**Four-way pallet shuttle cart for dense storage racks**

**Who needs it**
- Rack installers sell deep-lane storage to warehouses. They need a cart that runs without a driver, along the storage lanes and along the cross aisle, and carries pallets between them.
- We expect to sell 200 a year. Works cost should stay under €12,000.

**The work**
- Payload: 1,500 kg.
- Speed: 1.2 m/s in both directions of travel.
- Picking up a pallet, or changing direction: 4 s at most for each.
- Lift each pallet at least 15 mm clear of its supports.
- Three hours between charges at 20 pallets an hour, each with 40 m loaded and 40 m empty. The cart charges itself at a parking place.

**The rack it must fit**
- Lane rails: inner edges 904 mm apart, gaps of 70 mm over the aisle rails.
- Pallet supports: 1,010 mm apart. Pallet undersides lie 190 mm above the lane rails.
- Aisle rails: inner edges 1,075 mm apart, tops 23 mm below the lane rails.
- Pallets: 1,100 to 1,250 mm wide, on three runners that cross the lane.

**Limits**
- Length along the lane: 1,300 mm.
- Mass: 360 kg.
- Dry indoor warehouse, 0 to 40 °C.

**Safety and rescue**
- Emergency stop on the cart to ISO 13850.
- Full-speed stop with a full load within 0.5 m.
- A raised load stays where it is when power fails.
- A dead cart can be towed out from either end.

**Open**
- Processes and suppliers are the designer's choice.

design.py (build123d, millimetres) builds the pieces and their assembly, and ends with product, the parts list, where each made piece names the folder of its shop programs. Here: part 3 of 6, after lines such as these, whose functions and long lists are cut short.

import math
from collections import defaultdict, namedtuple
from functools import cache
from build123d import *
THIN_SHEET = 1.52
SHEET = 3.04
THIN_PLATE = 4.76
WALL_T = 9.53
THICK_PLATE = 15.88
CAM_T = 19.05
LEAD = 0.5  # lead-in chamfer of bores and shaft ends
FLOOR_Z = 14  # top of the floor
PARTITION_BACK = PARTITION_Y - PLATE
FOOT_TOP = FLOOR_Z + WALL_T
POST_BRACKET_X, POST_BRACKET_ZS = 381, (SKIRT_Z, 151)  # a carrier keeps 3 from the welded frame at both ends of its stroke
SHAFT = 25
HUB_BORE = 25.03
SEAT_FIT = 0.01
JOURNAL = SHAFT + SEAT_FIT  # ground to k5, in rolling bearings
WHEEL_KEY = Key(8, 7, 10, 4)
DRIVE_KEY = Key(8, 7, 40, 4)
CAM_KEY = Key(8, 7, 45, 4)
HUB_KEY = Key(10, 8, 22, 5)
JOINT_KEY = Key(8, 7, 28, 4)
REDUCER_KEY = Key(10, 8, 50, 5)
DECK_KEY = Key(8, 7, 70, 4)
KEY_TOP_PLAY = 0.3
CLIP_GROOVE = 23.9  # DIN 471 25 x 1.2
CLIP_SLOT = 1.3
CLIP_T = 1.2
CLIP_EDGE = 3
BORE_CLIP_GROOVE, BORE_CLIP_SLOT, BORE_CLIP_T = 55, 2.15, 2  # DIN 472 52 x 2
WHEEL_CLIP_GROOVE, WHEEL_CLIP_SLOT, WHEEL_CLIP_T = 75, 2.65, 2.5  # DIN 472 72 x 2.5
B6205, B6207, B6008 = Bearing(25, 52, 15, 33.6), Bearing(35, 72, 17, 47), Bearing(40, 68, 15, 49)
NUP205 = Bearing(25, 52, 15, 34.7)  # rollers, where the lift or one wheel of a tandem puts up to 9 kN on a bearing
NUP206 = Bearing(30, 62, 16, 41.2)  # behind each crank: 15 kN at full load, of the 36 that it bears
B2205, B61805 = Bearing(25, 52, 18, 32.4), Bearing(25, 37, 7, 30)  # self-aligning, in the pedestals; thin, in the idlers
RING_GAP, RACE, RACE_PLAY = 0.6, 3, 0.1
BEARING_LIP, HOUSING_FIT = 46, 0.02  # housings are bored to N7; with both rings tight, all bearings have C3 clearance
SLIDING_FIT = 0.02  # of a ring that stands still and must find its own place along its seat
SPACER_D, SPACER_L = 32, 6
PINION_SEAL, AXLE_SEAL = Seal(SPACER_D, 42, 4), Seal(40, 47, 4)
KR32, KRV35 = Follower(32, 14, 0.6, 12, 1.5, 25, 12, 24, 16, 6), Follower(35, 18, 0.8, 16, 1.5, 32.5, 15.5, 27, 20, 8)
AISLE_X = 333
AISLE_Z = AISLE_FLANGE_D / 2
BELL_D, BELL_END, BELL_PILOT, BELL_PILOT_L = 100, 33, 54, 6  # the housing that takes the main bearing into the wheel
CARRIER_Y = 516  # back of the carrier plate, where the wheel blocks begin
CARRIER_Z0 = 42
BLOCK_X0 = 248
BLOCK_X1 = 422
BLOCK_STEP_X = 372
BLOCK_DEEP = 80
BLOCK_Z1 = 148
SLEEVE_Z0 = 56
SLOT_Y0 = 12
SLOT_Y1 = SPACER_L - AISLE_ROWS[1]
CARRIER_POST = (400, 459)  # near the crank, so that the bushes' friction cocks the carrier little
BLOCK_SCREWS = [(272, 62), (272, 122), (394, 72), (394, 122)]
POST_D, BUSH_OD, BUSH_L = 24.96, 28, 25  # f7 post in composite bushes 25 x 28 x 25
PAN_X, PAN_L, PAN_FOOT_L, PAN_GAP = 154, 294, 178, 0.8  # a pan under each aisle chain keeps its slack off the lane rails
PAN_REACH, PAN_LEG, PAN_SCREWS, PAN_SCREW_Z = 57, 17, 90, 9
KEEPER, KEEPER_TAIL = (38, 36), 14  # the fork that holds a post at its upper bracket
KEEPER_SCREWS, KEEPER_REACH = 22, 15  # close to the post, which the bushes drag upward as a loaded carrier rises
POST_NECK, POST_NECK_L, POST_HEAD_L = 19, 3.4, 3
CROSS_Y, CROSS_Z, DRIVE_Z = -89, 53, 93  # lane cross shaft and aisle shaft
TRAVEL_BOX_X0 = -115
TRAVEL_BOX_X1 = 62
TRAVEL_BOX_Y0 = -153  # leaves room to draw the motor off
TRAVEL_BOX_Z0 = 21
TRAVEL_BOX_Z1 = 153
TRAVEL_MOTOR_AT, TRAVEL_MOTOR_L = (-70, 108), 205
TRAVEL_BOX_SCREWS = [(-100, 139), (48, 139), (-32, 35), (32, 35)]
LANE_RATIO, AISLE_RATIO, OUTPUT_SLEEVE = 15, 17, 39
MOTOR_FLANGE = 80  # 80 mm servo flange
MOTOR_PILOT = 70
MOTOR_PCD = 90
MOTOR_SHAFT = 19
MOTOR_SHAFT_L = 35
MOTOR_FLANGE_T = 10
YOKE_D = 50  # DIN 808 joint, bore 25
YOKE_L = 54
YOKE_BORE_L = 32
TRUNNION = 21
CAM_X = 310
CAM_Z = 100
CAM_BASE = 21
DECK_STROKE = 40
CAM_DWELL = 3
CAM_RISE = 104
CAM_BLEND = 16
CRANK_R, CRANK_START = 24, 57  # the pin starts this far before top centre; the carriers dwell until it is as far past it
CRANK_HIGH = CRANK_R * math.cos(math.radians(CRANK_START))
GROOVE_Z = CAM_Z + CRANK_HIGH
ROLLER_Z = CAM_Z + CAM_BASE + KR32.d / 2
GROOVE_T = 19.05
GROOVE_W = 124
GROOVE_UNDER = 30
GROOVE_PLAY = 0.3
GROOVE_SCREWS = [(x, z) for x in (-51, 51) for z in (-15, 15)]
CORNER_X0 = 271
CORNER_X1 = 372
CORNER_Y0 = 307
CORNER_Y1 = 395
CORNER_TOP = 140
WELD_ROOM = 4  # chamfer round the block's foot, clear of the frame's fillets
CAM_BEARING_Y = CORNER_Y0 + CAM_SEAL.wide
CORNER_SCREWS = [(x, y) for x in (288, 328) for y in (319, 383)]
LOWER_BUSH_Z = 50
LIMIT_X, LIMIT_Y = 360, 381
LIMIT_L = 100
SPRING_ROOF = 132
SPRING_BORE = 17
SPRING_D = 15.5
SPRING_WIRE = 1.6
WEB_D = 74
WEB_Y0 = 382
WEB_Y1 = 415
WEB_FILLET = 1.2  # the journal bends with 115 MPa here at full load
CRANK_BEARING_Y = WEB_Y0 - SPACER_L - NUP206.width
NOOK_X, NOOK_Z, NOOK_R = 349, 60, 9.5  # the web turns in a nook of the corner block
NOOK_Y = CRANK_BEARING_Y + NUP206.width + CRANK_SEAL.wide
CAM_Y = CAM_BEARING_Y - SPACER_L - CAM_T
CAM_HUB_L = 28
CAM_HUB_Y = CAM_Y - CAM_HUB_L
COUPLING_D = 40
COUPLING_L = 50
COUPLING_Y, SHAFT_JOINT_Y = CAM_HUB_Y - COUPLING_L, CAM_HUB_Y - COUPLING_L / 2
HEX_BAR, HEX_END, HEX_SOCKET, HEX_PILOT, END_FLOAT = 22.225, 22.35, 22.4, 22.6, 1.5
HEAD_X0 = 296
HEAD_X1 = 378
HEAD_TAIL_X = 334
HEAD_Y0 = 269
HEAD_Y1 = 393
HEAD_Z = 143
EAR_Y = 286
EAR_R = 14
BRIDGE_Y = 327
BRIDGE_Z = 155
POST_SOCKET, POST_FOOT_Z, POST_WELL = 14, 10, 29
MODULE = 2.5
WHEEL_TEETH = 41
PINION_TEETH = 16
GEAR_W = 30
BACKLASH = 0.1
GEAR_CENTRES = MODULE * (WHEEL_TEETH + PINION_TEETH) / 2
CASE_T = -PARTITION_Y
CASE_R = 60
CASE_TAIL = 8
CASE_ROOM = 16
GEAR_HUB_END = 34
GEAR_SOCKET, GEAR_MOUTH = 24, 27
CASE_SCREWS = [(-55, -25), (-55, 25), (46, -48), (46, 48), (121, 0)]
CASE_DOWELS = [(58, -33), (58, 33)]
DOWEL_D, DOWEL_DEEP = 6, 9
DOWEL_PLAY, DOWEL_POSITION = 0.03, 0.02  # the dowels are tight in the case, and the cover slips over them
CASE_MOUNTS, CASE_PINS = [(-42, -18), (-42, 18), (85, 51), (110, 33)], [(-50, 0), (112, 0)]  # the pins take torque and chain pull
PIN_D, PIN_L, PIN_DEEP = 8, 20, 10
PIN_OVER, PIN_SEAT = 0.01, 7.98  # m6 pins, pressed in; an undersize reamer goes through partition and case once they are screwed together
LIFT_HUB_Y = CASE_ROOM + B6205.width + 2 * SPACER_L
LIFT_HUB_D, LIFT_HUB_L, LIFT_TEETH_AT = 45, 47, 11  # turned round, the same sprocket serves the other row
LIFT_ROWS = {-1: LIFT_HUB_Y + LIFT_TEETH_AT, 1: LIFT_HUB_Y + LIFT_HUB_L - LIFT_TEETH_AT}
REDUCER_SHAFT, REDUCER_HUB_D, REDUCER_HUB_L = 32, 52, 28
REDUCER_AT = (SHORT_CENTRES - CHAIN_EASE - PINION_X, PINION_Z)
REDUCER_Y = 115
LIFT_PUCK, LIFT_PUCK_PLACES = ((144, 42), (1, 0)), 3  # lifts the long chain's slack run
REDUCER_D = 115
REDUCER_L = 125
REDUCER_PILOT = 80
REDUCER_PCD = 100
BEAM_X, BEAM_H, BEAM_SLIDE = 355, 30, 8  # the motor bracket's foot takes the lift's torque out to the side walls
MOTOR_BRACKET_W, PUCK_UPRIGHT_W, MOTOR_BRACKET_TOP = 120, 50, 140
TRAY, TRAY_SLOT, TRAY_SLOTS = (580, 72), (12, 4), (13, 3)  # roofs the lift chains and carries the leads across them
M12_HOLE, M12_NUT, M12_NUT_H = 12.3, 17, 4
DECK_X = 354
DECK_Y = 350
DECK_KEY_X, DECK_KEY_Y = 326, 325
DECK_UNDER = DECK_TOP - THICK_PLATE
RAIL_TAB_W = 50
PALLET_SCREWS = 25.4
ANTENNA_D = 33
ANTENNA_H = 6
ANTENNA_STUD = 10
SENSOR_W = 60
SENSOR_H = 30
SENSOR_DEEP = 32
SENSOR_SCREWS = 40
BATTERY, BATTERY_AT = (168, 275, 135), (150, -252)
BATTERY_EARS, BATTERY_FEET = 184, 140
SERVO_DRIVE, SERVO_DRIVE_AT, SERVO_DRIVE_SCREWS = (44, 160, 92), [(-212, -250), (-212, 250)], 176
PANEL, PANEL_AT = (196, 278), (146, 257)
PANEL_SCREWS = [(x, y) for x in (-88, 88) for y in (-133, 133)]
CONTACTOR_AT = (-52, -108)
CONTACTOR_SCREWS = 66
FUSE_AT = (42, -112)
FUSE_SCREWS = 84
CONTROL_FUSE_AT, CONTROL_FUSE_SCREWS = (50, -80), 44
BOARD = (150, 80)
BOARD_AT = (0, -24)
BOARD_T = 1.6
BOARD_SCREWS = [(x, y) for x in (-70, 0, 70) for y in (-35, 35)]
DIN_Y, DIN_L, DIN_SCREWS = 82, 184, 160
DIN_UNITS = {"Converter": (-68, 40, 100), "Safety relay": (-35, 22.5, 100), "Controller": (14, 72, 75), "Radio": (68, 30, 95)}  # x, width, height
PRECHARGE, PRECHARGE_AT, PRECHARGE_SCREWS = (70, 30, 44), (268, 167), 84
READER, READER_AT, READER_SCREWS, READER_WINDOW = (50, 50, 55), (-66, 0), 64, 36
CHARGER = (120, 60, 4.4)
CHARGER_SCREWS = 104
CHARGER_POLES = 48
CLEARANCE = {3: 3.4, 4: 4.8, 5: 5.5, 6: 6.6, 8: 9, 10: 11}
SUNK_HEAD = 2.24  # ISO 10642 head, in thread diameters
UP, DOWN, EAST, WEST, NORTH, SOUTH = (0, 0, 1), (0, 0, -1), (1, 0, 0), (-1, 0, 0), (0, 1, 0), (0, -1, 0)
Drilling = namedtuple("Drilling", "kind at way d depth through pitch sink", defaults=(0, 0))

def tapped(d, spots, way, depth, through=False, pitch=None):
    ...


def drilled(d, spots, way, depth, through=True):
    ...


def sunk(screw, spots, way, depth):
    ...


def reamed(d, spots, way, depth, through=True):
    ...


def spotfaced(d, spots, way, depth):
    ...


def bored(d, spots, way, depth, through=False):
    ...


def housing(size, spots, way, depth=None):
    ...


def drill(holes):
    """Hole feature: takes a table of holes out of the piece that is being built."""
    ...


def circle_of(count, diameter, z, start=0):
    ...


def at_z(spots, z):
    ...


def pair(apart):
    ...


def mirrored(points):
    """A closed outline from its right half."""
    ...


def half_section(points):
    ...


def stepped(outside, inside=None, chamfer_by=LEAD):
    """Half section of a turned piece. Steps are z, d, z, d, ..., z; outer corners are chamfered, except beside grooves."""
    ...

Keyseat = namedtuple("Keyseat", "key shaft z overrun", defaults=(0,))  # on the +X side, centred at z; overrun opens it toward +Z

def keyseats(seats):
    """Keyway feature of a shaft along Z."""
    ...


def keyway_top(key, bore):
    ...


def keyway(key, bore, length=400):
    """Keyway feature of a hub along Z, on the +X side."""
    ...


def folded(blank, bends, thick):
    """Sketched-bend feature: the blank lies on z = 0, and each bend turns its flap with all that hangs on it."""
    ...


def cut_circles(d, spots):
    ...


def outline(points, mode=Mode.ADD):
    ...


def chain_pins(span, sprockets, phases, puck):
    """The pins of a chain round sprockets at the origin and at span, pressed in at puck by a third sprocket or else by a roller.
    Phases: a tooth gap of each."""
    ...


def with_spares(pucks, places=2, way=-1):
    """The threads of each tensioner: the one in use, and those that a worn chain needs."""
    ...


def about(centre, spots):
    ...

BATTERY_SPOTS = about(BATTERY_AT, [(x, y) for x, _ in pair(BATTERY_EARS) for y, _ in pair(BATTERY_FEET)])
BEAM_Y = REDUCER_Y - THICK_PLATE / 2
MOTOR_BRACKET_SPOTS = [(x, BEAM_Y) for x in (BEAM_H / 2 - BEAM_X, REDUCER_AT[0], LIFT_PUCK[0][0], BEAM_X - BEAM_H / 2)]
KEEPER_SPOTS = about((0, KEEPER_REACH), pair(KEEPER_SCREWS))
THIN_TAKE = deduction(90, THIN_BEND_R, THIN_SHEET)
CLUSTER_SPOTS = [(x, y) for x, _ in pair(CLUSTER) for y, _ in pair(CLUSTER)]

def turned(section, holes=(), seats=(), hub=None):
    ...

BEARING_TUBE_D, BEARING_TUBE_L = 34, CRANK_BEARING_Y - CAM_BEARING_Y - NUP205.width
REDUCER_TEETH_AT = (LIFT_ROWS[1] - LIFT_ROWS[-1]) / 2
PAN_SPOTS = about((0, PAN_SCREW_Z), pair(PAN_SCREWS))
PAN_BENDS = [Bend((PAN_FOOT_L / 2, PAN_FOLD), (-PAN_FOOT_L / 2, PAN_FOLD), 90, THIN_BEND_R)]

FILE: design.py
def chain_pan_blank():
    """y = 0 is the face that a slack chain lies on. Its ends reach into the wheel block's slot and under the input shaft."""
    near, far = (THIN_TAKE - THIN_SHEET - out for out in (SLOT_Y0 + 1.5, PAN_REACH))
    with BuildSketch() as blank:
        outline(mirrored([(PAN_L / 2, far), (PAN_L / 2, near), (PAN_FOOT_L / 2, near), (PAN_FOOT_L / 2, PAN_LEG)]))
        cut_circles(CLEARANCE[4], PAN_SPOTS)
    return blank.sketch


def make_chain_pan():
    with BuildPart() as pan:
        add(folded(chain_pan_blank(), PAN_BENDS, THIN_SHEET))
    return pan.part


def handed(holes, hand):
    return [h._replace(at=(hand * h.at[0], *h.at[1:]), way=(hand * h.way[0], *h.way[1:])) for h in holes]


def other_hand(piece):
    with BuildPart() as twin:
        add(mirror(piece, Plane.YZ, mode=Mode.PRIVATE))
    return twin.part

WHEEL_BLOCK_HOLES = [*bored(BELL_PILOT, [(AISLE_X, 0, AISLE_Z)], NORTH, SLOT_Y0, True),
                     *bored(B6205.outer + SLIDING_FIT, [(AISLE_X, SLOT_Y1, AISLE_Z)], NORTH, BLOCK_DEEP - SLOT_Y1, True),
                     *bored(BUSH_OD, [(CARRIER_POST[0], CARRIER_Y - CARRIER_POST[1], BLOCK_Z1)], DOWN, BLOCK_Z1 - SLEEVE_Z0, True),
                     *tapped(8, [(x, 0, z) for x, z in BLOCK_SCREWS if x < AISLE_X], NORTH, SLOT_Y0, True),
                     *tapped(8, [(x, 0, z) for x, z in BLOCK_SCREWS if x > AISLE_X], NORTH, 14),
                     *tapped(8, [(x, BLOCK_DEEP, z) for x, z in about((CAM_X, GROOVE_Z), GROOVE_SCREWS)], SOUTH, BLOCK_DEEP - SLOT_Y1,
                             True)]
WHEEL_BLOCK_MOUTH = bored(B6205.outer + SLIDING_FIT, [(AISLE_X, BLOCK_DEEP, AISLE_Z)], SOUTH, 1)


def sprocket_slot():
    with BuildSketch() as slot:
        with Locations((BLOCK_STEP_X + 4, (SLOT_Y0 + SLOT_Y1) / 2)):
            RectangleRounded(BLOCK_STEP_X + 18 - BLOCK_X0, SLOT_Y1 - SLOT_Y0, 10, align=(Align.MAX, Align.CENTER))
    return slot.sketch


def make_right_wheel_block():
    """y runs inward from the carrier plate; the sprocket turns in the slot between the two bearings."""
    with BuildPart() as block:
        with BuildSketch(Plane.XZ) as front:
            outline([(BLOCK_X0, CARRIER_Z0), (BLOCK_STEP_X, CARRIER_Z0), (BLOCK_STEP_X, SLEEVE_Z0), (BLOCK_X1, SLEEVE_Z0),
                     (BLOCK_X1, BLOCK_Z1), (BLOCK_X0, BLOCK_Z1)])
            fillet(front.vertices().sort_by_distance((BLOCK_STEP_X, SLEEVE_Z0, 0))[0], 10)
        extrude(amount=-BLOCK_DEEP)
        extrude(sprocket_slot(), BLOCK_Z1, mode=Mode.SUBTRACT)
        drill(WHEEL_BLOCK_HOLES + WHEEL_BLOCK_MOUTH)
    return block.part


def make_left_wheel_block():
    return other_hand(make_right_wheel_block())


GROOVED_BLOCK_HOLES = sunk(8, at_z(GROOVE_SCREWS, GROOVE_T), DOWN, GROOVE_T)
GROOVE_L = 2 * CRANK_R + 5


def crank_window(stock=0):
    """The roller presses the carrier down on the flat; the arch is round the cam shaft, so that the raised carrier dwells.
    stock is what is left on the flat for grinding."""
    wide = KRV35.d + GROOVE_PLAY
    with BuildSketch() as room:
        with Locations((0, -CRANK_HIGH)):
            Circle(CRANK_R + wide / 2)
        Rectangle(GROOVE_W, GROOVE_W, align=(Align.CENTER, Align.MAX), mode=Mode.SUBTRACT)
        with Locations((0, stock / 2)):
            SlotCenterToCenter(GROOVE_L + stock, wide - stock)
    return room.sketch


def make_grooved_block():
    with BuildPart() as block:
        with BuildSketch():
            with Locations((0, -GROOVE_UNDER)):
                RectangleRounded(GROOVE_W, GROOVE_UNDER + BLOCK_Z1 - GROOVE_Z, 3, align=(Align.CENTER, Align.MIN))
            add(crank_window(), mode=Mode.SUBTRACT)
        extrude(amount=GROOVE_T)
        drill(GROOVED_BLOCK_HOLES)
    return block.part


KEEPER_Z = POST_BRACKET_ZS[1] + WALL_T
CARRIER_POST_STEPS = stepped((POST_BRACKET_ZS[0] - 1, POST_D, KEEPER_Z, POST_NECK, KEEPER_Z + POST_NECK_L, POST_D,
                              KEEPER_Z + POST_NECK_L + POST_HEAD_L))


def post_keeper_blank():
    wide, long = KEEPER
    with BuildSketch() as blank:
        with Locations((0, KEEPER_REACH + KEEPER_TAIL)):
            RectangleRounded(wide, long, 2, align=(Align.CENTER, Align.MAX))
        with Locations((0, -long / 2)):
            SlotCenterToCenter(long, POST_NECK + 1, rotation=90, mode=Mode.SUBTRACT)
        cut_circles(CLEARANCE[5], KEEPER_SPOTS)
    return blank.sketch


def make_post_keeper():
    with BuildPart() as keeper:
        extrude(post_keeper_blank(), SHEET)
    return keeper.part


def make_carrier_post():
    return turned(CARRIER_POST_STEPS)


# ================================================================ lift
def deck_height(angle):
    """Lift of the deck, and its slope in mm a degree: even speed between two parabolic blends."""
    turn, slope = min(max(angle - CAM_DWELL, 0), CAM_RISE), DECK_STROKE / (CAM_RISE - CAM_BLEND)
    if turn < CAM_BLEND:
        return slope * turn ** 2 / (2 * CAM_BLEND), slope * turn / CAM_BLEND
    if turn > CAM_RISE - CAM_BLEND:
        return DECK_STROKE - slope * (CAM_RISE - turn) ** 2 / (2 * CAM_BLEND), slope * (CAM_RISE - turn) / CAM_BLEND
    return slope * (turn - CAM_BLEND / 2), slope


def cam_point(angle):
    """Where the follower touches; the low dwell lies on -X."""
    lift, slope = deck_height(angle)
    centre = Vector(CAM_BASE + KR32.d / 2 + lift, 0)
    touch = centre - Vector(centre.X, -math.degrees(slope)).normalized() * KR32.d / 2
    point = touch.rotate(Axis.Z, angle)
    return -point.X, point.Y


DECK_CAM_HOLES = bored(HUB_BORE, [(0, 0, -CAM_HUB_L)], UP, CAM_HUB_L + CAM_T, True)


def make_deck_cam():
    flank = [cam_point(CAM_DWELL + 2 * k) for k in range(CAM_RISE // 2 + 1)]
    back = [(x, -y) for x, y in flank]
    with BuildPart() as cam:
        with BuildSketch():
            with BuildLine():
                Spline(flank)
                ThreePointArc(flank[-1], (CAM_BASE + DECK_STROKE, 0), back[-1])
                Spline(back)
                ThreePointArc(back[0], (-CAM_BASE, 0), flank[0])
            make_face()
        extrude(amount=CAM_T, dir=UP)
        with BuildSketch():  # the hub takes the whole key: 90 MPa at full load
            Circle(COUPLING_D / 2)
        extrude(amount=-CAM_HUB_L)
        drill(DECK_CAM_HOLES)
        keyway(CAM_KEY, SHAFT)
    return cam.part


CRANK_JOURNAL, CRANK_SHOULDER = NUP206.bore + SEAT_FIT, CAM_BEARING_Y + NUP205.width + 2
ECCENTRIC = stepped((SHAFT_JOINT_Y, JOURNAL, CRANK_SHOULDER, CRANK_JOURNAL, WEB_Y0, WEB_D, WEB_Y1))
ECCENTRIC_CORNERS = [(JOURNAL / 2, CRANK_SHOULDER), (CRANK_JOURNAL / 2, WEB_Y0)]
ECCENTRIC_SEATS = [Keyseat(CAM_KEY, SHAFT, CAM_Y + CAM_T - CAM_KEY.length / 2 - 1)]
CRANK_SPOTS = [(-CRANK_R * math.cos(math.radians(CRANK_START)), hand * CRANK_R * math.sin(math.radians(CRANK_START)), WEB_Y1)
               for hand in (-1, 1)]
# Two places for the follower, one for a front corner and one for a rear one: a seat for its plain shank, and the thread behind it.
ECCENTRIC_HOLES = [*reamed(KRV35.stud, CRANK_SPOTS, DOWN, KRV35.plain, False),
                   *tapped(KRV35.stud, CRANK_SPOTS, DOWN, WEB_Y1 - WEB_Y0, True, KRV35.pitch)]


def hex_section(across_flats):
    with BuildSketch() as flats:
        RegularPolygon(across_flats / 2, 6, major_radius=False)
    return flats.sketch


def make_eccentric_shaft():
    with BuildPart() as shaft:
        with BuildSketch(Plane.XZ) as section:
            outline(ECCENTRIC)
            fillet([section.vertices().sort_by_distance((r, z, 0))[0] for r, z in ECCENTRIC_CORNERS], WEB_FILLET)
        revolve(axis=Axis.Z)
        keyseats(ECCENTRIC_SEATS)
        drill(ECCENTRIC_HOLES)
        with BuildSketch(Plane.XY.offset(SHAFT_JOINT_Y)):
            Circle(SHAFT)
            add(hex_section(HEX_END), mode=Mode.SUBTRACT)
        extrude(amount=CAM_HUB_Y - SHAFT_JOINT_Y, mode=Mode.SUBTRACT)
    return shaft.part


LIFT_SHAFT_ENDS = (END_FLOAT / 2, SHAFT_JOINT_Y - END_FLOAT)
LIFT_SHAFT = stepped((LIFT_SHAFT_ENDS[0], HEX_BAR + 4, LIFT_SHAFT_ENDS[1]), chamfer_by=2 + LEAD)


def make_lift_shaft():
    with BuildPart() as shaft:
        revolve(half_section(LIFT_SHAFT), Axis.Z)
        extrude(hex_section(HEX_BAR), SHAFT_JOINT_Y, mode=Mode.INTERSECT)
    return shaft.part


def hex_bored(blank):
    with BuildPart() as hub:
        add(blank)
        extrude(hex_section(HEX_SOCKET), 2 * COUPLING_L, both=True, mode=Mode.SUBTRACT)
    return hub.part


COUPLING = stepped((0, COUPLING_D, COUPLING_L), (0, HEX_PILOT, COUPLING_L))
LIFT_SHAFT_SCREW_Z, COUPLING_SCREW_Z = 0.25 * COUPLING_L, 0.75 * COUPLING_L
COUPLING_HOLES = tapped(6, [(0, COUPLING_D / 2, z) for z in (LIFT_SHAFT_SCREW_Z, COUPLING_SCREW_Z)], SOUTH,
                        (COUPLING_D - HEX_SOCKET) / 2 + 1, True)


def make_coupling():
    return hex_bored(turned(COUPLING, COUPLING_HOLES))


NIPPLE_AT = (CORNER_X0, CRANK_BEARING_Y - BEARING_TUBE_L / 2, CAM_Z)
NIPPLE_HOLES = tapped(6, [NIPPLE_AT], EAST, CAM_X - CORNER_X0 - NUP205.outer / 2 + 1, True)
CORNER_BLOCK_MOUTH = housing(NUP205, [(CAM_X, CORNER_Y0, CAM_Z)], NORTH, 1)
CORNER_BLOCK_HOLES = [*housing(NUP206, [(CAM_X, NOOK_Y, CAM_Z)], SOUTH, NOOK_Y - CRANK_BEARING_Y),
                      *bored(NUP205.outer - HOUSING_FIT, [(CAM_X, CRANK_BEARING_Y, CAM_Z)], SOUTH, CRANK_BEARING_Y - CORNER_Y0, True),
                      *bored(BUSH_OD, [(DECK_X, DECK_Y, CORNER_TOP)], DOWN, CORNER_TOP - LOWER_BUSH_Z),
                      *spotfaced(SHAFT + 1.5, [(DECK_X, DECK_Y, FOOT_TOP)], UP, LOWER_BUSH_Z - FOOT_TOP + 1),
                      *spotfaced(SPRING_BORE, [(LIMIT_X, LIMIT_Y, FOOT_TOP)], UP, SPRING_ROOF - FOOT_TOP),
                      *drilled(11, [(LIMIT_X, LIMIT_Y, CORNER_TOP)], DOWN, CORNER_TOP - SPRING_ROOF),
                      *tapped(8, at_z(CORNER_SCREWS, FOOT_TOP), UP, 20)]


def make_right_corner_block():
    with BuildPart() as block:
        with BuildSketch(Plane.XY.offset(FOOT_TOP)):
            with Locations(((CORNER_X0 + CORNER_X1) / 2, (CORNER_Y0 + CORNER_Y1) / 2)):
                Rectangle(CORNER_X1 - CORNER_X0, CORNER_Y1 - CORNER_Y0)
        extrude(amount=CORNER_TOP - FOOT_TOP)
        chamfer(block.edges().group_by(Axis.Z)[0], WELD_ROOM)
        with BuildSketch(Plane.XZ.offset(-NOOK_Y)):
            with Locations((NOOK_X, NOOK_Z)):
                RectangleRounded(2 * WEB_D, 2 * WEB_D, NOOK_R, align=(Align.MAX, Align.MIN))
        extrude(amount=NOOK_Y - CORNER_Y1, mode=Mode.SUBTRACT)
        drill(CORNER_BLOCK_HOLES + CORNER_BLOCK_MOUTH + NIPPLE_HOLES)
    return block.part


def make_left_corner_block():
    return other_hand(make_right_corner_block())


POST_HEAD_HOLES = [*bored(SHAFT, [(DECK_X, DECK_Y, HEAD_Z)], UP, POST_SOCKET),
                   *drilled(CLEARANCE[10], [(DECK_X, DECK_Y, DECK_UNDER)], DOWN, DECK_UNDER - HEAD_Z - POST_SOCKET),
                   *tapped(6, at_z(about((DECK_X, DECK_Y), CLUSTER_SPOTS), DECK_UNDER), DOWN, 14),
                   *tapped(8, [(LIMIT_X, LIMIT_Y, HEAD_Z)], UP, 15),
                   *reamed(KR32.stud, [(CAM_X, HEAD_Y0, ROLLER_Z)], NORTH, EAR_Y - HEAD_Y0)]


def head_keyway(hand=1):
    with BuildSketch() as slot:
        with Locations((hand * DECK_KEY_X, DECK_KEY_Y)):
            SlotOverall(DECK_KEY.length, DECK_KEY.width, rotation=90)
    return slot.sketch


def make_right_post_head():
    """Carries the strip; its ear holds the follower over the cam."""
    with BuildPart() as head:
        with BuildSketch(Plane.XY.offset(BRIDGE_Z)) as plan:
            outline([(HEAD_X0, HEAD_Y0), (CAM_X + EAR_R, HEAD_Y0), (HEAD_X1, BRIDGE_Y), (HEAD_X1, HEAD_Y1), (HEAD_TAIL_X, HEAD_Y1),
                     (HEAD_X0, BRIDGE_Y)])
        extrude(amount=DECK_UNDER - BRIDGE_Z)
        with BuildSketch(Plane.XY.offset(HEAD_Z)):
            add(plan.sketch_local)
            split(bisect_by=Plane.XZ.offset(-BRIDGE_Y), keep=Keep.BOTTOM)
        extrude(amount=BRIDGE_Z - HEAD_Z, dir=UP)
        with BuildSketch(Plane.XY.offset(ROLLER_Z - EAR_R)):
            add(plan.sketch_local)
            split(bisect_by=Plane.XZ.offset(-EAR_Y), keep=Keep.TOP)
        extrude(amount=BRIDGE_Z - ROLLER_Z + EAR_R, dir=UP)
        extrude(Plane.XY.offset(DECK_UNDER) * head_keyway(), DECK_KEY.depth, dir=DOWN, mode=Mode.SUBTRACT)
        drill(POST_HEAD_HOLES)
    return head.part


def make_left_post_head():
    return other_hand(make_right_post_head())


DECK_POST = stepped((POST_FOOT_Z, POST_D, HEAD_Z + POST_SOCKET))
DECK_POST_HOLES = tapped(10, [(0, 0, HEAD_Z + POST_SOCKET)], DOWN, 21)


def make_deck_post():
    return turned(DECK_POST, DECK_POST_HOLES)


SPRING_SEAT = HEAD_Z - LIMIT_L
SPRING_FITTED = SPRING_ROOF - SPRING_SEAT


def make_deck_spring():  # drawn as the tube that its coils fill
    return turned([(SPRING_D / 2, 0), (SPRING_D / 2, SPRING_FITTED), (SPRING_D / 2 - SPRING_WIRE, SPRING_FITTED),
                   (SPRING_D / 2 - SPRING_WIRE, 0)])


def gear_outline(teeth):
    """20 degree involute teeth, one of them on +X, drawn on a little past the blank's rim."""
    pitch, pressure = MODULE * teeth / 2, math.radians(20)
    base, tip, root = pitch * math.cos(pressure), pitch + 1.1 * MODULE, pitch - 1.25 * MODULE

    def half_angle(r):
        roll = math.acos(min(base / r, 1))
        return (math.pi * MODULE / 2 - BACKLASH) / (2 * pitch) + math.tan(pressure) - pressure - math.tan(roll) + roll

    def at(r, a):
        return r * math.cos(a), r * math.sin(a)

    low = max(base, root + 0.1)
    radii = [low + (tip - low) * k / 4 for k in range(5)]
    with BuildSketch() as gear:
        with BuildLine():
            for k in range(teeth):
                mid, step = 2 * math.pi * k / teeth, 2 * math.pi / teeth
                rise, fall = ([at(r, mid + side * half_angle(r)) for r in radii] for side in (-1, 1))
                Spline(rise)
                Line(rise[-1], fall[-1])
                Spline(fall)
                Polyline(fall[0], at(root, mid + half_angle(low)), at(root, mid + step - half_angle(low)),
                         at(low, mid + step - half_angle(low)))
        make_face()
    return gear.sketch


WHEEL_OD, PINION_OD = (MODULE * (teeth + 2) for teeth in (WHEEL_TEETH, PINION_TEETH))
GEAR_JOURNAL, GEAR_SHOULDER = B6008.bore + SEAT_FIT, B6008.ring - 1
PINION_CLIP = LIFT_HUB_Y + LIFT_HUB_L
PINION_ENDS = (-CASE_ROOM - B6205.width, PINION_CLIP + CLIP_SLOT + CLIP_EDGE)
PINION_SEATS = [Keyseat(CAM_KEY, SHAFT, LIFT_HUB_Y + LIFT_HUB_L / 2)]


def wheel_section(stock=0):
    """stock is what is left on the diameters for grinding."""
    seat = GEAR_JOURNAL + stock
    return stepped((-GEAR_HUB_END, seat, -CASE_ROOM, GEAR_SHOULDER, -GEAR_W / 2, WHEEL_OD, GEAR_W / 2, GEAR_SHOULDER, CASE_ROOM, seat,
                    GEAR_HUB_END), (-GEAR_HUB_END, GEAR_MOUTH, -GEAR_SOCKET, HEX_PILOT, GEAR_SOCKET, GEAR_MOUTH, GEAR_HUB_END))


def pinion_section(stock=0):
    seat = JOURNAL + stock
    return stepped((PINION_ENDS[0], seat, -CASE_ROOM, SPACER_D, -GEAR_W / 2, PINION_OD, GEAR_W / 2, SPACER_D, CASE_ROOM, seat, PINION_CLIP,
                    CLIP_GROOVE, PINION_CLIP + CLIP_SLOT, seat, PINION_ENDS[1]))


def toothed(blank, teeth):
    with BuildPart() as gear:
        add(blank)
        with BuildSketch():
            Circle(WHEEL_OD)
            add(gear_outline(teeth), mode=Mode.SUBTRACT)
        extrude(amount=CASE_ROOM, both=True, mode=Mode.SUBTRACT)
    return gear.part


def make_gear_wheel():
    return toothed(hex_bored(turned(wheel_section())), WHEEL_TEETH)


def make_pinion_shaft():
    return toothed(turned(pinion_section(), seats=PINION_SEATS), PINION_TEETH)


SEAT_Z = -CASE_ROOM - B6205.width / 2  # the middle of both bearing seats, which are the datums of the dowel holes
CASE_SEATS = [*housing(B6008, [(0, 0, -CASE_ROOM)], DOWN), *housing(B6205, [(GEAR_CENTRES, 0, -CASE_ROOM)], DOWN)]
# The threads at the pinion's end are doubled, so that one case fits both sides.
GEAR_CASE_HOLES = [*CASE_SEATS, *reamed(DOWEL_D, at_z(CASE_DOWELS, 0), DOWN, DOWEL_DEEP, False), *tapped(6, at_z(CASE_SCREWS, 0), DOWN, 14),
                   *tapped(8, at_z(CASE_MOUNTS[:2], -CASE_T), UP, CASE_T - CASE_ROOM, True),
                   *tapped(8, [(u, hand * v, -CASE_T) for u, v in CASE_MOUNTS[2:] for hand in (-1, 1)], UP, 14)]
ANVIL_WAY = drilled(BEARING_LIP, [(GEAR_CENTRES, 0, 0)], DOWN, CASE_T)
CASE_PIN_HOLES = [Drilling("ream", p, UP, PIN_SEAT, PIN_DEEP + 1, False) for p in at_z(CASE_PINS, -CASE_T)]  # led in by the partition's
GEAR_COVER_HOLES = [*CASE_SEATS, *reamed(DOWEL_D + DOWEL_PLAY, at_z(CASE_DOWELS, 0), DOWN, DOWEL_DEEP, False),
                    *drilled(CLEARANCE[6], at_z(CASE_SCREWS, 0), DOWN, CASE_T),
                    *bored(PINION_SEAL.outer, [(GEAR_CENTRES, 0, -CASE_T)], UP, PINION_SEAL.wide, True)]


def gear_case_half(holes):
    """The joint face is z = 0, and closes on liquid sealant; the wheel turns about the origin, in grease."""
    with BuildPart() as half:
        with BuildSketch():
            with Locations(((GEAR_CENTRES - CASE_TAIL) / 2, 0)):
                SlotCenterToCenter(GEAR_CENTRES + CASE_TAIL, 2 * CASE_R)
            Circle(B6008.outer / 2 - 4, mode=Mode.SUBTRACT)
        extrude(amount=-CASE_T)
        with BuildSketch():
            Circle(WHEEL_OD / 2 + 1)
            with Locations((GEAR_CENTRES, 0)):
                Circle(B6205.outer / 2 + 2)
        extrude(amount=-CASE_ROOM, mode=Mode.SUBTRACT)
        drill(holes)
    return half.part


def make_gear_case():
    """Through the opening behind the pinion an anvil backs the inner ring and the shaft while they are pressed.
    The bearing's own seals keep the grease in, and the partition covers the opening."""
    return gear_case_half(GEAR_CASE_HOLES + ANVIL_WAY + CASE_PIN_HOLES)


def make_gear_cover():
    return gear_case_half(GEAR_COVER_HOLES)


REDUCER_SPOTS = circle_of(4, REDUCER_PCD, 0, 45)
TRAY_SCREWS = [*about((REDUCER_AT[0], BEAM_Y), pair(MOTOR_BRACKET_W - 24)), (LIFT_PUCK[0][0], BEAM_Y)]
MOTOR_BRACKET_HOLES = [*tapped(8, [(x, FLOOR_Z, THICK_PLATE / 2) for x, _ in MOTOR_BRACKET_SPOTS], NORTH, 15),
                       *drilled(CLEARANCE[10], at_z(about(REDUCER_AT, [p[:2] for p in REDUCER_SPOTS]), THICK_PLATE), DOWN, THICK_PLATE),
                       *tapped(8, at_z(with_spares([LIFT_PUCK], LIFT_PUCK_PLACES, 1), THICK_PLATE), DOWN, THICK_PLATE, True),
                       *tapped(4, [(x, MOTOR_BRACKET_TOP, THICK_PLATE / 2) for x, _ in TRAY_SCREWS], SOUTH, 9)]


def motor_bracket_blank():
    with BuildSketch() as blank:
        with Locations((0, FLOOR_Z)):
            Rectangle(2 * BEAM_X, BEAM_H, align=(Align.CENTER, Align.MIN))
        for x, wide in ((REDUCER_AT[0], MOTOR_BRACKET_W), (LIFT_PUCK[0][0], PUCK_UPRIGHT_W)):
            with Locations((x, FLOOR_Z)):
                Rectangle(wide, MOTOR_BRACKET_TOP - FLOOR_Z, align=(Align.CENTER, Align.MIN))
        fillet([v for v in blank.vertices() if abs(v.X) < BEAM_X - 1 and v.Y < REDUCER_AT[1]], 12)
        cut_circles(REDUCER_PILOT + 0.3, [REDUCER_AT])
    return blank.sketch


def make_motor_bracket():
    with BuildPart() as bracket:
        extrude(motor_bracket_blank(), THICK_PLATE)
        drill(MOTOR_BRACKET_HOLES)
    return bracket.part


def cable_tray_blank():
    (long, wide), (columns, lines) = TRAY, TRAY_SLOTS
    with BuildSketch() as blank:
        with Locations((0, REDUCER_Y - wide / 2)):
            RectangleRounded(long, wide, 6)
            with GridLocations(long / columns, wide / (lines + 1), columns, lines):
                SlotOverall(*TRAY_SLOT, mode=Mode.SUBTRACT)
        cut_circles(CLEARANCE[4], TRAY_SCREWS)
    return blank.sketch


def make_cable_tray():
    with BuildPart() as tray:
        extrude(cable_tray_blank(), SHEET)
    return tray.part


# ================================================================ electrical plate and board
PANEL_UNIT_SCREWS = about(CONTACTOR_AT, pair(CONTACTOR_SCREWS)) + about(FUSE_AT,
                                                                        pair(FUSE_SCREWS)) + about(CONTROL_FUSE_AT, pair(CONTROL_FUSE_SCREWS))
PANEL_HOLES = [*tapped(4, at_z(PANEL_UNIT_SCREWS + about((0, DIN_Y), pair(DIN_SCREWS)), THIN_PLATE), DOWN, THIN_PLATE, True),
               *tapped(3, at_z(about(BOARD_AT, BOARD_SCREWS), THIN_PLATE), DOWN, THIN_PLATE, True)]


def electrical_plate_blank():
    with BuildSketch() as blank:
        RectangleRounded(*PANEL, 4)
        cut_circles(CLEARANCE[4], PANEL_SCREWS)
    return blank.sketch


def make_electrical_plate():
    with BuildPart() as plate:
        extrude(electrical_plate_blank(), THIN_PLATE)
        drill(PANEL_HOLES)
    return plate.part


def make_interface_board():
    with BuildPart() as board:
        with BuildSketch():
            Rectangle(*BOARD)
            cut_circles(3.2, BOARD_SCREWS)
        extrude(amount=BOARD_T)
    return board.part


# ================================================================ bought parts, to their catalogue sizes
CAP_HEAD = {6: (10, 5), 8: (13, 6), 10: (16, 8), 12: (18, 10)}  # head, key
BUTTON_HEAD = {3: (5.7, 2), 4: (7.6, 2.5), 5: (9.5, 3), 6: (10.5, 4), 8: (14, 5), 10: (17.5, 6)}  # head, key
SUNK_KEY = {4: 2.5, 6: 4, 8: 5}


def hexagon(across_flats, z0, z1, mode=Mode.ADD):
    with BuildSketch(Plane.XY.offset(z0), mode=Mode.PRIVATE) as flats:
        add(hex_section(across_flats))
    extrude(flats.sketch, z1 - z0, dir=UP, mode=mode)


def rod(d, z0, z1, mode=Mode.ADD):
    with Locations((0, 0, (z0 + z1) / 2)):
        Cylinder(d / 2, z1 - z0, mode=mode)


def slab(x0, x1, y0, y1, z0, z1, mode=Mode.ADD):
    with Locations(((x0 + x1) / 2, (y0 + y1) / 2, (z0 + z1) / 2)):
        Box(x1 - x0, y1 - y0, z1 - z0, mode=mode)


def ring(bore, outer, z0, z1):
    return turned([(outer / 2, z0), (outer / 2, z1), (bore / 2, z1), (bore / 2, z0)])


def screw(head, top, key, socket, d, length):
    with BuildPart() as part:
        revolve(half_section([(0, -length), (0.4 * d, -length), (d / 2, 0.1 * d - length), *head, (0, top)]), Axis.Z)
        hexagon(key, top - socket, top, Mode.SUBTRACT)
    return part.part


def make_cap_screw(d, length):
    head, key = CAP_HEAD[d]
    return screw([(d / 2, 0), (head / 2, 0), (head / 2, 0.9 * d), (head / 2 - 0.1 * d, d)], d, key, 0.55 * d, d, length)


def make_button_screw(d, length):
    head, key = BUTTON_HEAD[d]
    return screw([(d / 2, 0), (head / 2, 0), (head / 2, 0.1 * d), (0.39 * head, 0.38 * d), (0.6 * key, 0.55 * d)], 0.55 * d, key, 0.33 * d,
                 d, length)


def make_sunk_screw(d, length):
    return screw([(d / 2, (1 - SUNK_HEAD) * d / 2), (SUNK_HEAD * d / 2, 0)], 0, SUNK_KEY[d], 0.4 * d, d, length)


def make_hex_bolt(length):  # M8
    with BuildPart() as bolt:
        hexagon(13, 0, 5.3)
        add(turned(stepped((0, 15.2, 5.3), chamfer_by=0.9)), mode=Mode.INTERSECT)
        add(turned(stepped((-length, 8, 1), chamfer_by=0.6)))
    return bolt.part


def make_set_screw(d, length):
    return screw([(d / 2, 0)], 0, d / 2, 0.4 * d, d, length)


def make_limit_bolt():
    return screw([(4, -LIMIT_L), (5, -LIMIT_L), (5, 0), (8, 0), (8, 7)], 7, 5, 4, 8, LIMIT_L + 13)


def make_standoff(d, across_flats, length, stud):
    with BuildPart() as part:
        hexagon(across_flats, 0, length)
        rod(d, -stud, 0)
        rod(d, length - 2 * d, length, Mode.SUBTRACT)
    return part.part


def make_key(key):
    with BuildPart() as part:
        with BuildSketch():
            SlotOverall(key.length, key.width)
            if key == WHEEL_KEY:  # square at its outer end
                Rectangle(key.length / 2, key.width, align=(Align.MIN, Align.CENTER))
        extrude(amount=key.height)
    return part.part


def circlip(bore, outer, thick, gap):
    with BuildPart() as clip:
        with BuildSketch():
            Circle(outer / 2)
            Circle(bore / 2, mode=Mode.SUBTRACT)
            Rectangle(outer, gap, align=(Align.MIN, Align.CENTER), mode=Mode.SUBTRACT)
        extrude(amount=thick)
    return clip.part


def make_shaft_circlip():
    return circlip(CLIP_GROOVE, 30, CLIP_T, 4.2)


def make_bore_circlip():
    return circlip(45.6, BORE_CLIP_GROOVE, BORE_CLIP_T, 7.6)


def make_wheel_circlip():
    return circlip(63.6, WHEEL_CLIP_GROOVE, WHEEL_CLIP_T, 10)


def make_inner_ring(size):
    """The row of balls or rollers is drawn as a rib that runs in the outer ring."""
    row = (size.width / 4, size.ring + RACE, size.width * 3 / 4)
    return turned(stepped((0, size.ring, *row, size.ring, size.width), (0, size.bore, size.width)))


def make_outer_ring(size):
    inside = size.ring + RING_GAP
    race = (size.width / 4 - RACE_PLAY, inside + RACE, size.width * 3 / 4 + RACE_PLAY)
    return turned(stepped((0, size.outer, size.width), (0, inside, *race, inside, size.width)))


def make_sealing_ring(size):
    """The lip is drawn free, 0.6 into the ring that it runs on."""
    shaft, seat, wide = size.shaft / 2, size.outer / 2, size.wide
    return turned([(seat, 0), (seat, wide), (shaft + 0.6, wide), (shaft - 0.6, 1.2), (shaft + 0.6, 0.3), (shaft + 2, 0.3), (shaft + 2, 0)])


NIPPLE_THREAD = 5.5


def make_grease_nipple():
    with BuildPart() as nipple:
        add(turned([(0, -NIPPLE_THREAD), (3, -NIPPLE_THREAD), (3, 3), (2.3, 4.5), (3.25, 7), (2, 9.5), (0, 9.5)]))
        hexagon(7, 0, 3)
    return nipple.part


PULL_DOWEL_HOLES = tapped(5, [(0, 0, PIN_L)], DOWN, 8)


def make_pull_dowel():
    return turned(stepped((0, PIN_D + PIN_OVER, PIN_L)), PULL_DOWEL_HOLES)


def make_follower_stud(size):
    end, collar, race = size.wide + 2 * size.rim, size.collar / 2, size.race / 2
    head = [(size.stud / 2, 0), (collar, 0), (collar, size.rim), (race, size.rim), (race, end - size.rim), (collar, end - size.rim),
            (collar, end)]
    return screw(head, end, size.key, 6, size.stud, size.length)


def make_follower_ring(size):
    return ring(size.race + 0.06, size.d, size.rim + 0.05, size.rim + size.wide - 0.05)


def make_chain(span, sprockets, phases, puck):
    """A closed loop from a sprocket at the origin to one at span; the links of each run are evenly spaced,
    and the connecting link is drawn like the others."""
    pins, (_, roller, inside, wide, high, waist) = chain_pins(span, sprockets, phases, puck), sprockets[0].chain
    sides = []
    for out in (-1, 1):
        crests = [p + (b - a).normalized().rotate(Axis.Z, 90) * out * high / 2
                  for a, p, b in zip(pins[-1:] + pins, pins, pins[1:] + pins[:1])]
        waists = [(p + q) / 2 + (q - p).normalized().rotate(Axis.Z, 90) * out * (high + waist) / 4
                  for p, q in zip(pins, pins[1:] + pins[:1])]
        sides.append(Wire.make_polygon([point for link in zip(crests, waists) for point in link]))
    rollers = [Wire.make_circle(roller / 2, Plane(p)) for p in pins]
    plate = Solid.extrude(Face(sides[0], [sides[1]]), (0, 0, (wide - inside) / 2))
    with BuildPart() as chain:
        add([plate.moved(Pos(0, 0, -wide / 2)), plate.moved(Pos(0, 0, inside / 2)),
             *(Solid.extrude(Face(r), (0, 0, inside)).moved(Pos(0, 0, -inside / 2)) for r in rollers)])
    return chain.part


def fork():
    """Fork feature of a universal joint: the cross's middle is the origin, its trunnions lie along Y."""
    rod(YOKE_D, -YOKE_L, 11)
    slab(-YOKE_D, YOKE_D, -17.5, 17.5, -20, 12, Mode.SUBTRACT)
    for side in (-1, 1):
        slab(side * 24 - 14, side * 24 + 14, -YOKE_D, YOKE_D, -20, 12, Mode.SUBTRACT)
    Cylinder(6.03, YOKE_D + 2, rotation=(90, 0, 0), mode=Mode.SUBTRACT)


YOKE_SCREW_Z = YOKE_BORE_L / 2 - YOKE_L


def make_joint_yoke():
    with BuildPart() as yoke:
        fork()
        drill(bored(HUB_BORE, [(0, 0, -YOKE_L)], UP, YOKE_BORE_L - 0.5))
        slab(0, keyway_top(JOINT_KEY, SHAFT), -JOINT_KEY.width / 2, JOINT_KEY.width / 2, -YOKE_L, YOKE_BORE_L - YOKE_L - 0.5, Mode.SUBTRACT)
        drill(tapped(6, [(YOKE_D / 2, 0, YOKE_SCREW_Z)], WEST, 10, True))
    return yoke.part


def make_joint_cross():
    with BuildPart() as cross:
        Box(34.8, 34.8, 15)
        for turn in ((90, 0, 0), (0, 90, 0)):
            Cylinder(6, 2 * TRUNNION + 5, rotation=turn)
    return cross.part


def make_joint_tube():
    with BuildPart() as tube:
        fork()
        rod(40, -130, -YOKE_L)
        hexagon(25.06, -130, -YOKE_L, Mode.SUBTRACT)
    return tube.part


def make_joint_bar():
    with BuildPart() as bar:
        fork()
        hexagon(25, -130, -YOKE_L)
    return bar.part


MOTOR_SPOTS = circle_of(4, MOTOR_PCD, 0, 45)

def make_servo_case(length):
    """The flange's face is z = 0 and the shaft points along +Z; brake and encoder are at the back, the sockets on +X."""
    with BuildPart() as case:
        with BuildSketch():
            RectangleRounded(MOTOR_FLANGE, MOTOR_FLANGE, 3)
        extrude(amount=-length)
        with BuildSketch(Plane.XY.offset(-MOTOR_FLANGE_T)):
            with GridLocations(MOTOR_FLANGE, MOTOR_FLANGE, 2, 2):
                RectangleRounded(30, 30, 6)
        extrude(amount=-length, mode=Mode.SUBTRACT)
        rod(MOTOR_PILOT - 0.04, 0, 3)
        for z in (30, 70):
            slab(MOTOR_FLANGE / 2, MOTOR_FLANGE / 2 + 12, -11, 11, z - length - 12, z - length + 12)
        rod(MOTOR_SHAFT + 0.2, 20 - length, 3, Mode.SUBTRACT)
        rod(44, 55 - length, -22, Mode.SUBTRACT)
        drill(drilled(CLEARANCE[6], MOTOR_SPOTS, DOWN, MOTOR_FLANGE_T))
    return case.part


def make_servo_rotor(length):
    with BuildPart() as rotor:
        rod(MOTOR_SHAFT, 21 - length, MOTOR_SHAFT_L)
        rod(43, 55.1 - length, -22.1)
        slab(0, 12, -3, 3, 8, MOTOR_SHAFT_L - 2)
    return rotor.part


def motor_bore(z0, z1):
    rod(MOTOR_SHAFT + 0.02, z0, z1, Mode.SUBTRACT)
    slab(0, 12.3, -3, 3, z0, z1, Mode.SUBTRACT)


def along(way, at=(0, 0, 0), key=UP):
    """Place of a round piece: its Z along way, its keyway toward key."""
    return Location(Plane(at, x_dir=key, z_dir=way))


def facing(way, at=(0, 0, 0)):
    """Place of an upright plate: its Z along way, its Y up."""
    return Location(Plane(at, x_dir=Vector(UP).cross(Vector(way)), z_dir=way))


LANE_OUTPUT, AISLE_OUTPUT = along(EAST, (0, CROSS_Y, CROSS_Z)), along(NORTH, (0, 0, DRIVE_Z))
TRAVEL_INPUT = along(NORTH, (TRAVEL_MOTOR_AT[0], TRAVEL_BOX_Y0, TRAVEL_MOTOR_AT[1]))
BOX_GEAR, BOX_PINION, BOX_MESH, BOX_BEVEL, BOX_BEVEL_X = 96, 45, (15, 27), 54, (30, 42)
TRAVEL_BOX_HOLES = [*tapped(8, [(x, PARTITION_BACK, z) for x, z in TRAVEL_BOX_SCREWS], SOUTH, 15),
                    *tapped(6, [tuple((TRAVEL_INPUT * Pos(p)).position) for p in MOTOR_SPOTS], NORTH, 12)]


def make_travel_gearbox_case():
    with BuildPart() as case:
        with BuildSketch(Plane.XZ.offset(-PARTITION_BACK)) as section:
            outline([(-TRAVEL_BOX_X1, TRAVEL_BOX_Z0), (TRAVEL_BOX_X1, TRAVEL_BOX_Z0), (TRAVEL_BOX_X1, TRAVEL_BOX_Z1),
                     (TRAVEL_BOX_X0, TRAVEL_BOX_Z1), (TRAVEL_BOX_X0, CROSS_Z + 18), (-TRAVEL_BOX_X1, CROSS_Z + 18)])
            fillet(section.vertices(), 1.5)
        extrude(amount=PARTITION_BACK - TRAVEL_BOX_Y0)
        with Locations(LANE_OUTPUT):
            rod(OUTPUT_SLEEVE + 0.2, -TRAVEL_BOX_X1, TRAVEL_BOX_X1, Mode.SUBTRACT)
            rod(BOX_BEVEL + 2, BOX_BEVEL_X[0] - 0.1, BOX_BEVEL_X[1] + 0.1, Mode.SUBTRACT)
        with Locations(AISLE_OUTPUT):
            rod(OUTPUT_SLEEVE + 0.2, TRAVEL_BOX_Y0, PARTITION_BACK, Mode.SUBTRACT)
            rod(BOX_GEAR + 2, TRAVEL_BOX_Y0 + BOX_MESH[0] - 0.1, TRAVEL_BOX_Y0 + BOX_MESH[1] + 0.1, Mode.SUBTRACT)
        with Locations(TRAVEL_INPUT):
            rod(MOTOR_PILOT, 0, 3.5, Mode.SUBTRACT)
            rod(30.2, 0, 38, Mode.SUBTRACT)
            rod(BOX_PINION + 2, BOX_MESH[0] - 0.1, BOX_MESH[1] + 0.1, Mode.SUBTRACT)
        drill(TRAVEL_BOX_HOLES)
    return case.part


def hollow_output(z0, z1):
    rod(OUTPUT_SLEEVE, z0, z1)
    drill(bored(HUB_BORE, [(0, 0, z0)], UP, z1 - z0, True) + bored(HUB_BORE, [(0, 0, z1)], DOWN, 1))
    keyway(DRIVE_KEY, SHAFT)


def make_travel_gearbox_lane_output():
    with BuildPart() as sleeve:
        rod(BOX_BEVEL, *BOX_BEVEL_X)
        hollow_output(-TRAVEL_BOX_X1, TRAVEL_BOX_X1)
    return sleeve.part


def make_travel_gearbox_aisle_output():
    with BuildPart() as sleeve:
        rod(BOX_GEAR, TRAVEL_BOX_Y0 + BOX_MESH[0], TRAVEL_BOX_Y0 + BOX_MESH[1])
        hollow_output(TRAVEL_BOX_Y0, PARTITION_BACK)
    return sleeve.part


def make_travel_gearbox_input():
    with BuildPart() as sleeve:
        rod(30, 4, 37)
        rod(BOX_PINION, *BOX_MESH)
        motor_bore(4, MOTOR_SHAFT_L + 1)
    return sleeve.part


REDUCER_HOLES = [*tapped(10, REDUCER_SPOTS, DOWN, 16), *tapped(6, [(x, y, -REDUCER_L) for x, y, _ in MOTOR_SPOTS], UP, 12)]
REDUCER_HUBS, REDUCER_SPLIT = REDUCER_Y - LIFT_ROWS[1] + REDUCER_TEETH_AT, -64  # where the two sprockets meet
REDUCER_COLLAR, REDUCER_TIP = REDUCER_HUBS - REDUCER_HUB_L, REDUCER_HUBS + REDUCER_HUB_L - 0.5
REDUCER_TIP_HOLES = tapped(12, [(0, 0, REDUCER_TIP)], DOWN, 28)


def make_lift_reducer_case():
    """The output face is z = 0, and the output shaft points along +Z."""
    with BuildPart() as case:
        rod(REDUCER_D, 30 - REDUCER_L, 0)
        slab(-45, 45, -45, 45, -REDUCER_L, 30 - REDUCER_L)
        rod(REDUCER_PILOT, 0, 4)
        rod(40.2, -REDUCER_L, 4, Mode.SUBTRACT)
        rod(91, REDUCER_SPLIT - 15.1, -39.9, Mode.SUBTRACT)
        rod(MOTOR_PILOT, -REDUCER_L, 3.5 - REDUCER_L, Mode.SUBTRACT)
        drill(REDUCER_HOLES)
    return case.part


def make_lift_reducer_output():
    with BuildPart() as shaft:
        rod(90, REDUCER_SPLIT + 0.5, -40)
        rod(40, -40, REDUCER_COLLAR)
        rod(REDUCER_SHAFT, REDUCER_COLLAR, REDUCER_TIP)
        slab(0, keyway_top(REDUCER_KEY, REDUCER_SHAFT) - KEY_TOP_PLAY, -REDUCER_KEY.width / 2, REDUCER_KEY.width / 2,
             REDUCER_HUBS - REDUCER_KEY.length / 2, REDUCER_HUBS + REDUCER_KEY.length / 2)
        drill(REDUCER_TIP_HOLES)
    return shaft.part


def make_lift_reducer_input():
    with BuildPart() as sleeve:
        rod(90, REDUCER_SPLIT - 15, REDUCER_SPLIT)
        rod(40, 4 - REDUCER_L, REDUCER_SPLIT)
        motor_bore(-REDUCER_L, MOTOR_SHAFT_L + 1 - REDUCER_L)
    return sleeve.part


def make_antenna():
    with BuildPart() as antenna:
        rod(ANTENNA_D, 0, ANTENNA_H)
        fillet(antenna.edges().group_by(Axis.Z)[-1], 1.5)
        rod(12, -ANTENNA_STUD, 0)
    return antenna.part


RESCUE_STUD = 14


def make_rescue_socket():
    with BuildPart() as socket:
        hexagon(M12_NUT, 0, 3)
        rod(15, 3, 14)  # its screw cap
        rod(12, -RESCUE_STUD, 0)
    return socket.part


def make_nut(across_flats, high):
    with BuildPart() as nut:
        hexagon(across_flats, 0, high)
        rod(12, 0, high, Mode.SUBTRACT)
    return nut.part


RANGE_SENSOR_HOLES = tapped(4, at_z(pair(SENSOR_SCREWS), 0), UP, 7)
LENS, STUB = (SENSOR_W - 10, SENSOR_H - 8), 6


def make_range_sensor():
    """Its back is z = 0; the lead leaves on +X."""
    with BuildPart() as sensor:
        slab(-SENSOR_W / 2, SENSOR_W / 2, -SENSOR_H / 2, SENSOR_H / 2, 0, SENSOR_DEEP)
        chamfer(sensor.edges().filter_by(Axis.Z), 1.5)
        slab(-LENS[0] / 2, LENS[0] / 2, -LENS[1] / 2, LENS[1] / 2, SENSOR_DEEP - 1.5, SENSOR_DEEP, Mode.SUBTRACT)
        with Locations(along(EAST, (SENSOR_W / 2, 0, SENSOR_DEEP / 2 + 2))):
            rod(9, 0, STUB)
        drill(RANGE_SENSOR_HOLES)
    return sensor.part


def make_range_sensor_window():
    with BuildPart() as glass:
        slab(-LENS[0] / 2, LENS[0] / 2, -LENS[1] / 2, LENS[1] / 2, SENSOR_DEEP - 1.5, SENSOR_DEEP - 0.3)
    return glass.part


PALLET_SENSOR_HOLES = tapped(3, at_z(pair(PALLET_SCREWS), 0), DOWN, 7)


def make_pallet_sensor():
    with BuildPart() as sensor:
        slab(-RAIL_TAB_W / 2 + 1, RAIL_TAB_W / 2 - 1, -10, 12, -14, 0)
        drill(PALLET_SENSOR_HOLES)
    return sensor.part


def make_state_switch():
    with BuildPart() as switch:
        rod(12, -50, 0)
        rod(9, -54, -50)
    return switch.part


BARREL, PANEL_NUT_H = 16, 6


def make_stop_button():
    return turned([(0, -BARREL), (11, -BARREL), (11, 0), (14.75, 0), (14.75, 11), (9, 11), (9, 20), (15, 20), (15, 31), (12, 37), (6, 39),
                   (0, 39)])


def make_key_switch():
    with BuildPart() as switch:
        rod(22, -BARREL, 0)
        rod(30, 0, 9)
        slab(-4, 4, -1, 1, 9, 14)
        slab(-12, 12, -1, 1, 14, 32)
    return switch.part


def make_contact_block(wide, deep):
    """Carrier and contacts behind a 22 mm operator; the panel's front is z = 0."""
    with BuildPart() as block:
        slab(-15, 15, -17, 17, -BARREL - 4, 4 - BARREL)
        rod(22, -BARREL, 0, Mode.SUBTRACT)
        slab(-wide / 2, wide / 2, -19, 19, -deep, -BARREL - 4)
    return block.part


def make_grommet(hole, panel):
    r = hole / 2
    return turned([(r + 2, -2), (r + 2, 0), (r, 0), (r, panel), (r + 2, panel), (r + 2, panel + 2), (r - 1.5, panel + 2), (r - 1.5, -2)])


BATTERY_SOCKET_Z, EAR_T, PLUG_H = 119, 4, 8


def make_battery():
    with BuildPart() as battery:
        with BuildSketch():
            RectangleRounded(*BATTERY[:2], 6)
        extrude(amount=BATTERY[2])
        slab(-45, 45, -20, 20, BATTERY[2] - 22, BATTERY[2], Mode.SUBTRACT)
        slab(-45, 45, -8, 8, BATTERY[2] - 8, BATTERY[2])
        slab(-70, 20, BATTERY[1] / 2, BATTERY[1] / 2 + 14, BATTERY_SOCKET_Z - 12, BATTERY_SOCKET_Z + 12)
        for y, _ in pair(BATTERY_FEET):
            slab(-BATTERY_EARS / 2 - 6, BATTERY_EARS / 2 + 6, y - 10, y + 10, 0, EAR_T)
        drill(drilled(CLEARANCE[4], at_z([(x - BATTERY_AT[0], y - BATTERY_AT[1]) for x, y in BATTERY_SPOTS], EAR_T), DOWN, EAR_T))
    return battery.part


def ears(apart, width):
    """Mounting strip of an electrical unit, along X, with two holes for M4."""
    slab(-apart / 2 - 6, apart / 2 + 6, -width / 2, width / 2, 0, EAR_T)
    drill(drilled(CLEARANCE[4], at_z(pair(apart), EAR_T), DOWN, EAR_T))


def make_servo_drive():
    wide, long, high = SERVO_DRIVE
    with BuildPart() as drive:
        ears(SERVO_DRIVE_SCREWS, wide)
        slab(-long / 2, long / 2, -wide / 2, wide / 2, 0, high - 30)
        slab(-long / 2, long / 2, -wide / 2, wide / 2 - 12, 0, high - PLUG_H)
        for x in (-60, -20, 20, 60):
            slab(x - 14, x + 14, -12, 4, 0, high)
    return drive.part


def make_contactor():
    with BuildPart() as contactor:
        ears(CONTACTOR_SCREWS, 22)
        rod(50, 0, 58)
        with Locations(*pair(26)):
            rod(8, 58, 70)
    return contactor.part


def make_precharge_unit():
    long, wide, high = PRECHARGE
    with BuildPart() as unit:
        ears(PRECHARGE_SCREWS, 14)
        slab(-long / 2, long / 2, -wide / 2, wide / 2, 0, high - PLUG_H)
        slab(-24, 24, -6, 6, 0, high)
    return unit.part


def make_code_reader():
    """It looks down through the floor."""
    long, wide, high = READER
    with BuildPart() as reader:
        ears(READER_SCREWS, 20)
        slab(-long / 2, long / 2, -wide / 2, wide / 2, 0, high - PLUG_H)
        rod(12, 0, high)
        rod(READER_WINDOW - 4, 0, 1.5, Mode.SUBTRACT)
    return reader.part


def make_main_fuse():
    with BuildPart() as fuse:
        ears(FUSE_SCREWS, 26)
        slab(-35, 35, -15, 15, 0, 26)
        with Locations(*pair(50)):
            rod(8, 26, 38)
    return fuse.part


def make_control_fuse():
    with BuildPart() as fuse:
        ears(CONTROL_FUSE_SCREWS, 14)
        slab(-16, 16, -7, 7, 0, 28)
        with Locations(*pair(18)):
            rod(6, 28, 38)
    return fuse.part


def make_mounting_rail():
    with BuildPart() as rail:  # EN 60715, 35 x 7.5
        with BuildSketch(Plane.YZ):
            outline(mirrored([(13.5, 0), (13.5, 6.5), (17.5, 6.5), (17.5, 7.5), (12.5, 7.5), (12.5, 1)]))
        extrude(amount=DIN_L / 2, both=True)
        drill(drilled(CLEARANCE[4], at_z(pair(DIN_SCREWS), 1), DOWN, 1))
    return rail.part


def make_rail_unit(name):
    _, wide, high = DIN_UNITS[name]
    with BuildPart() as unit:
        with BuildSketch(Plane.YZ):
            outline(mirrored([(17.5, 7.5), (17.5, 6.5), (15.5, 6.5), (15.5, 3), (45, 3), (45, high - 22), (26, high - 22), (26, high)]))
        extrude(amount=wide / 2, both=True)
    return unit.part


CHARGE_PAD = (40, 44)


def make_charging_base():
    with BuildPart() as base:
        slab(-CHARGER[0] / 2, CHARGER[0] / 2, -CHARGER[1] / 2, CHARGER[1] / 2, 0, CHARGER[2])
        with Locations(*pair(CHARGER_POLES)):
            rod(16, 0, 14)
            rod(6, 0, 14, Mode.SUBTRACT)
            slab(-CHARGE_PAD[0] / 2, CHARGE_PAD[0] / 2, -CHARGE_PAD[1] / 2, CHARGE_PAD[1] / 2, 0, 2, Mode.SUBTRACT)
        drill(sunk(4, at_z(pair(CHARGER_SCREWS), 0), UP, CHARGER[2]))
    return base.part


def make_charging_pad():
    with BuildPart() as pad:
        slab(-CHARGE_PAD[0] / 2, CHARGE_PAD[0] / 2, -CHARGE_PAD[1] / 2, CHARGE_PAD[1] / 2, 0, 2)
        rod(6, 2, 24)
    return pad.part


# ================================================================ where each copy goes, on which body, and in which order
PLACES, BODIES = defaultdict(list), defaultdict(list, {"front carrier": [], "frame": []})
JOINS, JOINTS, LOOPS, COUPLES, FOLLOWERS, SPRINGS, ORDER, ROLLING = ([] for _ in range(8))
ENDS = {"front": Location(), "rear": Rot(0, 0, 180)}
SIDES = {"left": -1, "right": 1}
SCREW_KINDS = {"cap": ("Cap screw", "ISO4762"), "button": ("Button screw", "ISO7380"), "sunk": ("Countersunk screw", "ISO10642"),
               "set": ("Set screw", "ISO4026"), "hex": ("Hexagon bolt", "ISO4017")}
KEY_NAMES = {WHEEL_KEY: "Wheel key", DRIVE_KEY: "Drive key", CAM_KEY: "Cam key", HUB_KEY: "Hub key", JOINT_KEY: "Joint key",
             DECK_KEY: "Deck key"}
BEARING_NAMES = {B6205: "6205", B6207: "6207", B6008: "6008", NUP205: "NUP205", NUP206: "NUP206", B2205: "2205", B61805: "61805"}
RED = "#c9403a paint"
BLACK = "#1e1e20 paint"
GREY = "#9a9c9e paint"
BLUE = "#2c3a8c plastic"
STANDARD = {}


def put(piece, at, body="frame"):
    PLACES[piece].append(at)
    BODIES[body].append(name := f"{piece}-{len(PLACES[piece])}")
    return name


def spot(at, point=(0, 0, 0)):
    return [round(v, 3) for v in (at * Pos(point)).position]


def way_of(at, way=UP):
    return [round(v, 5) for v in (at * Pos(way)).position - at.position]


def back_of(at):
    return way_of(at, DOWN)
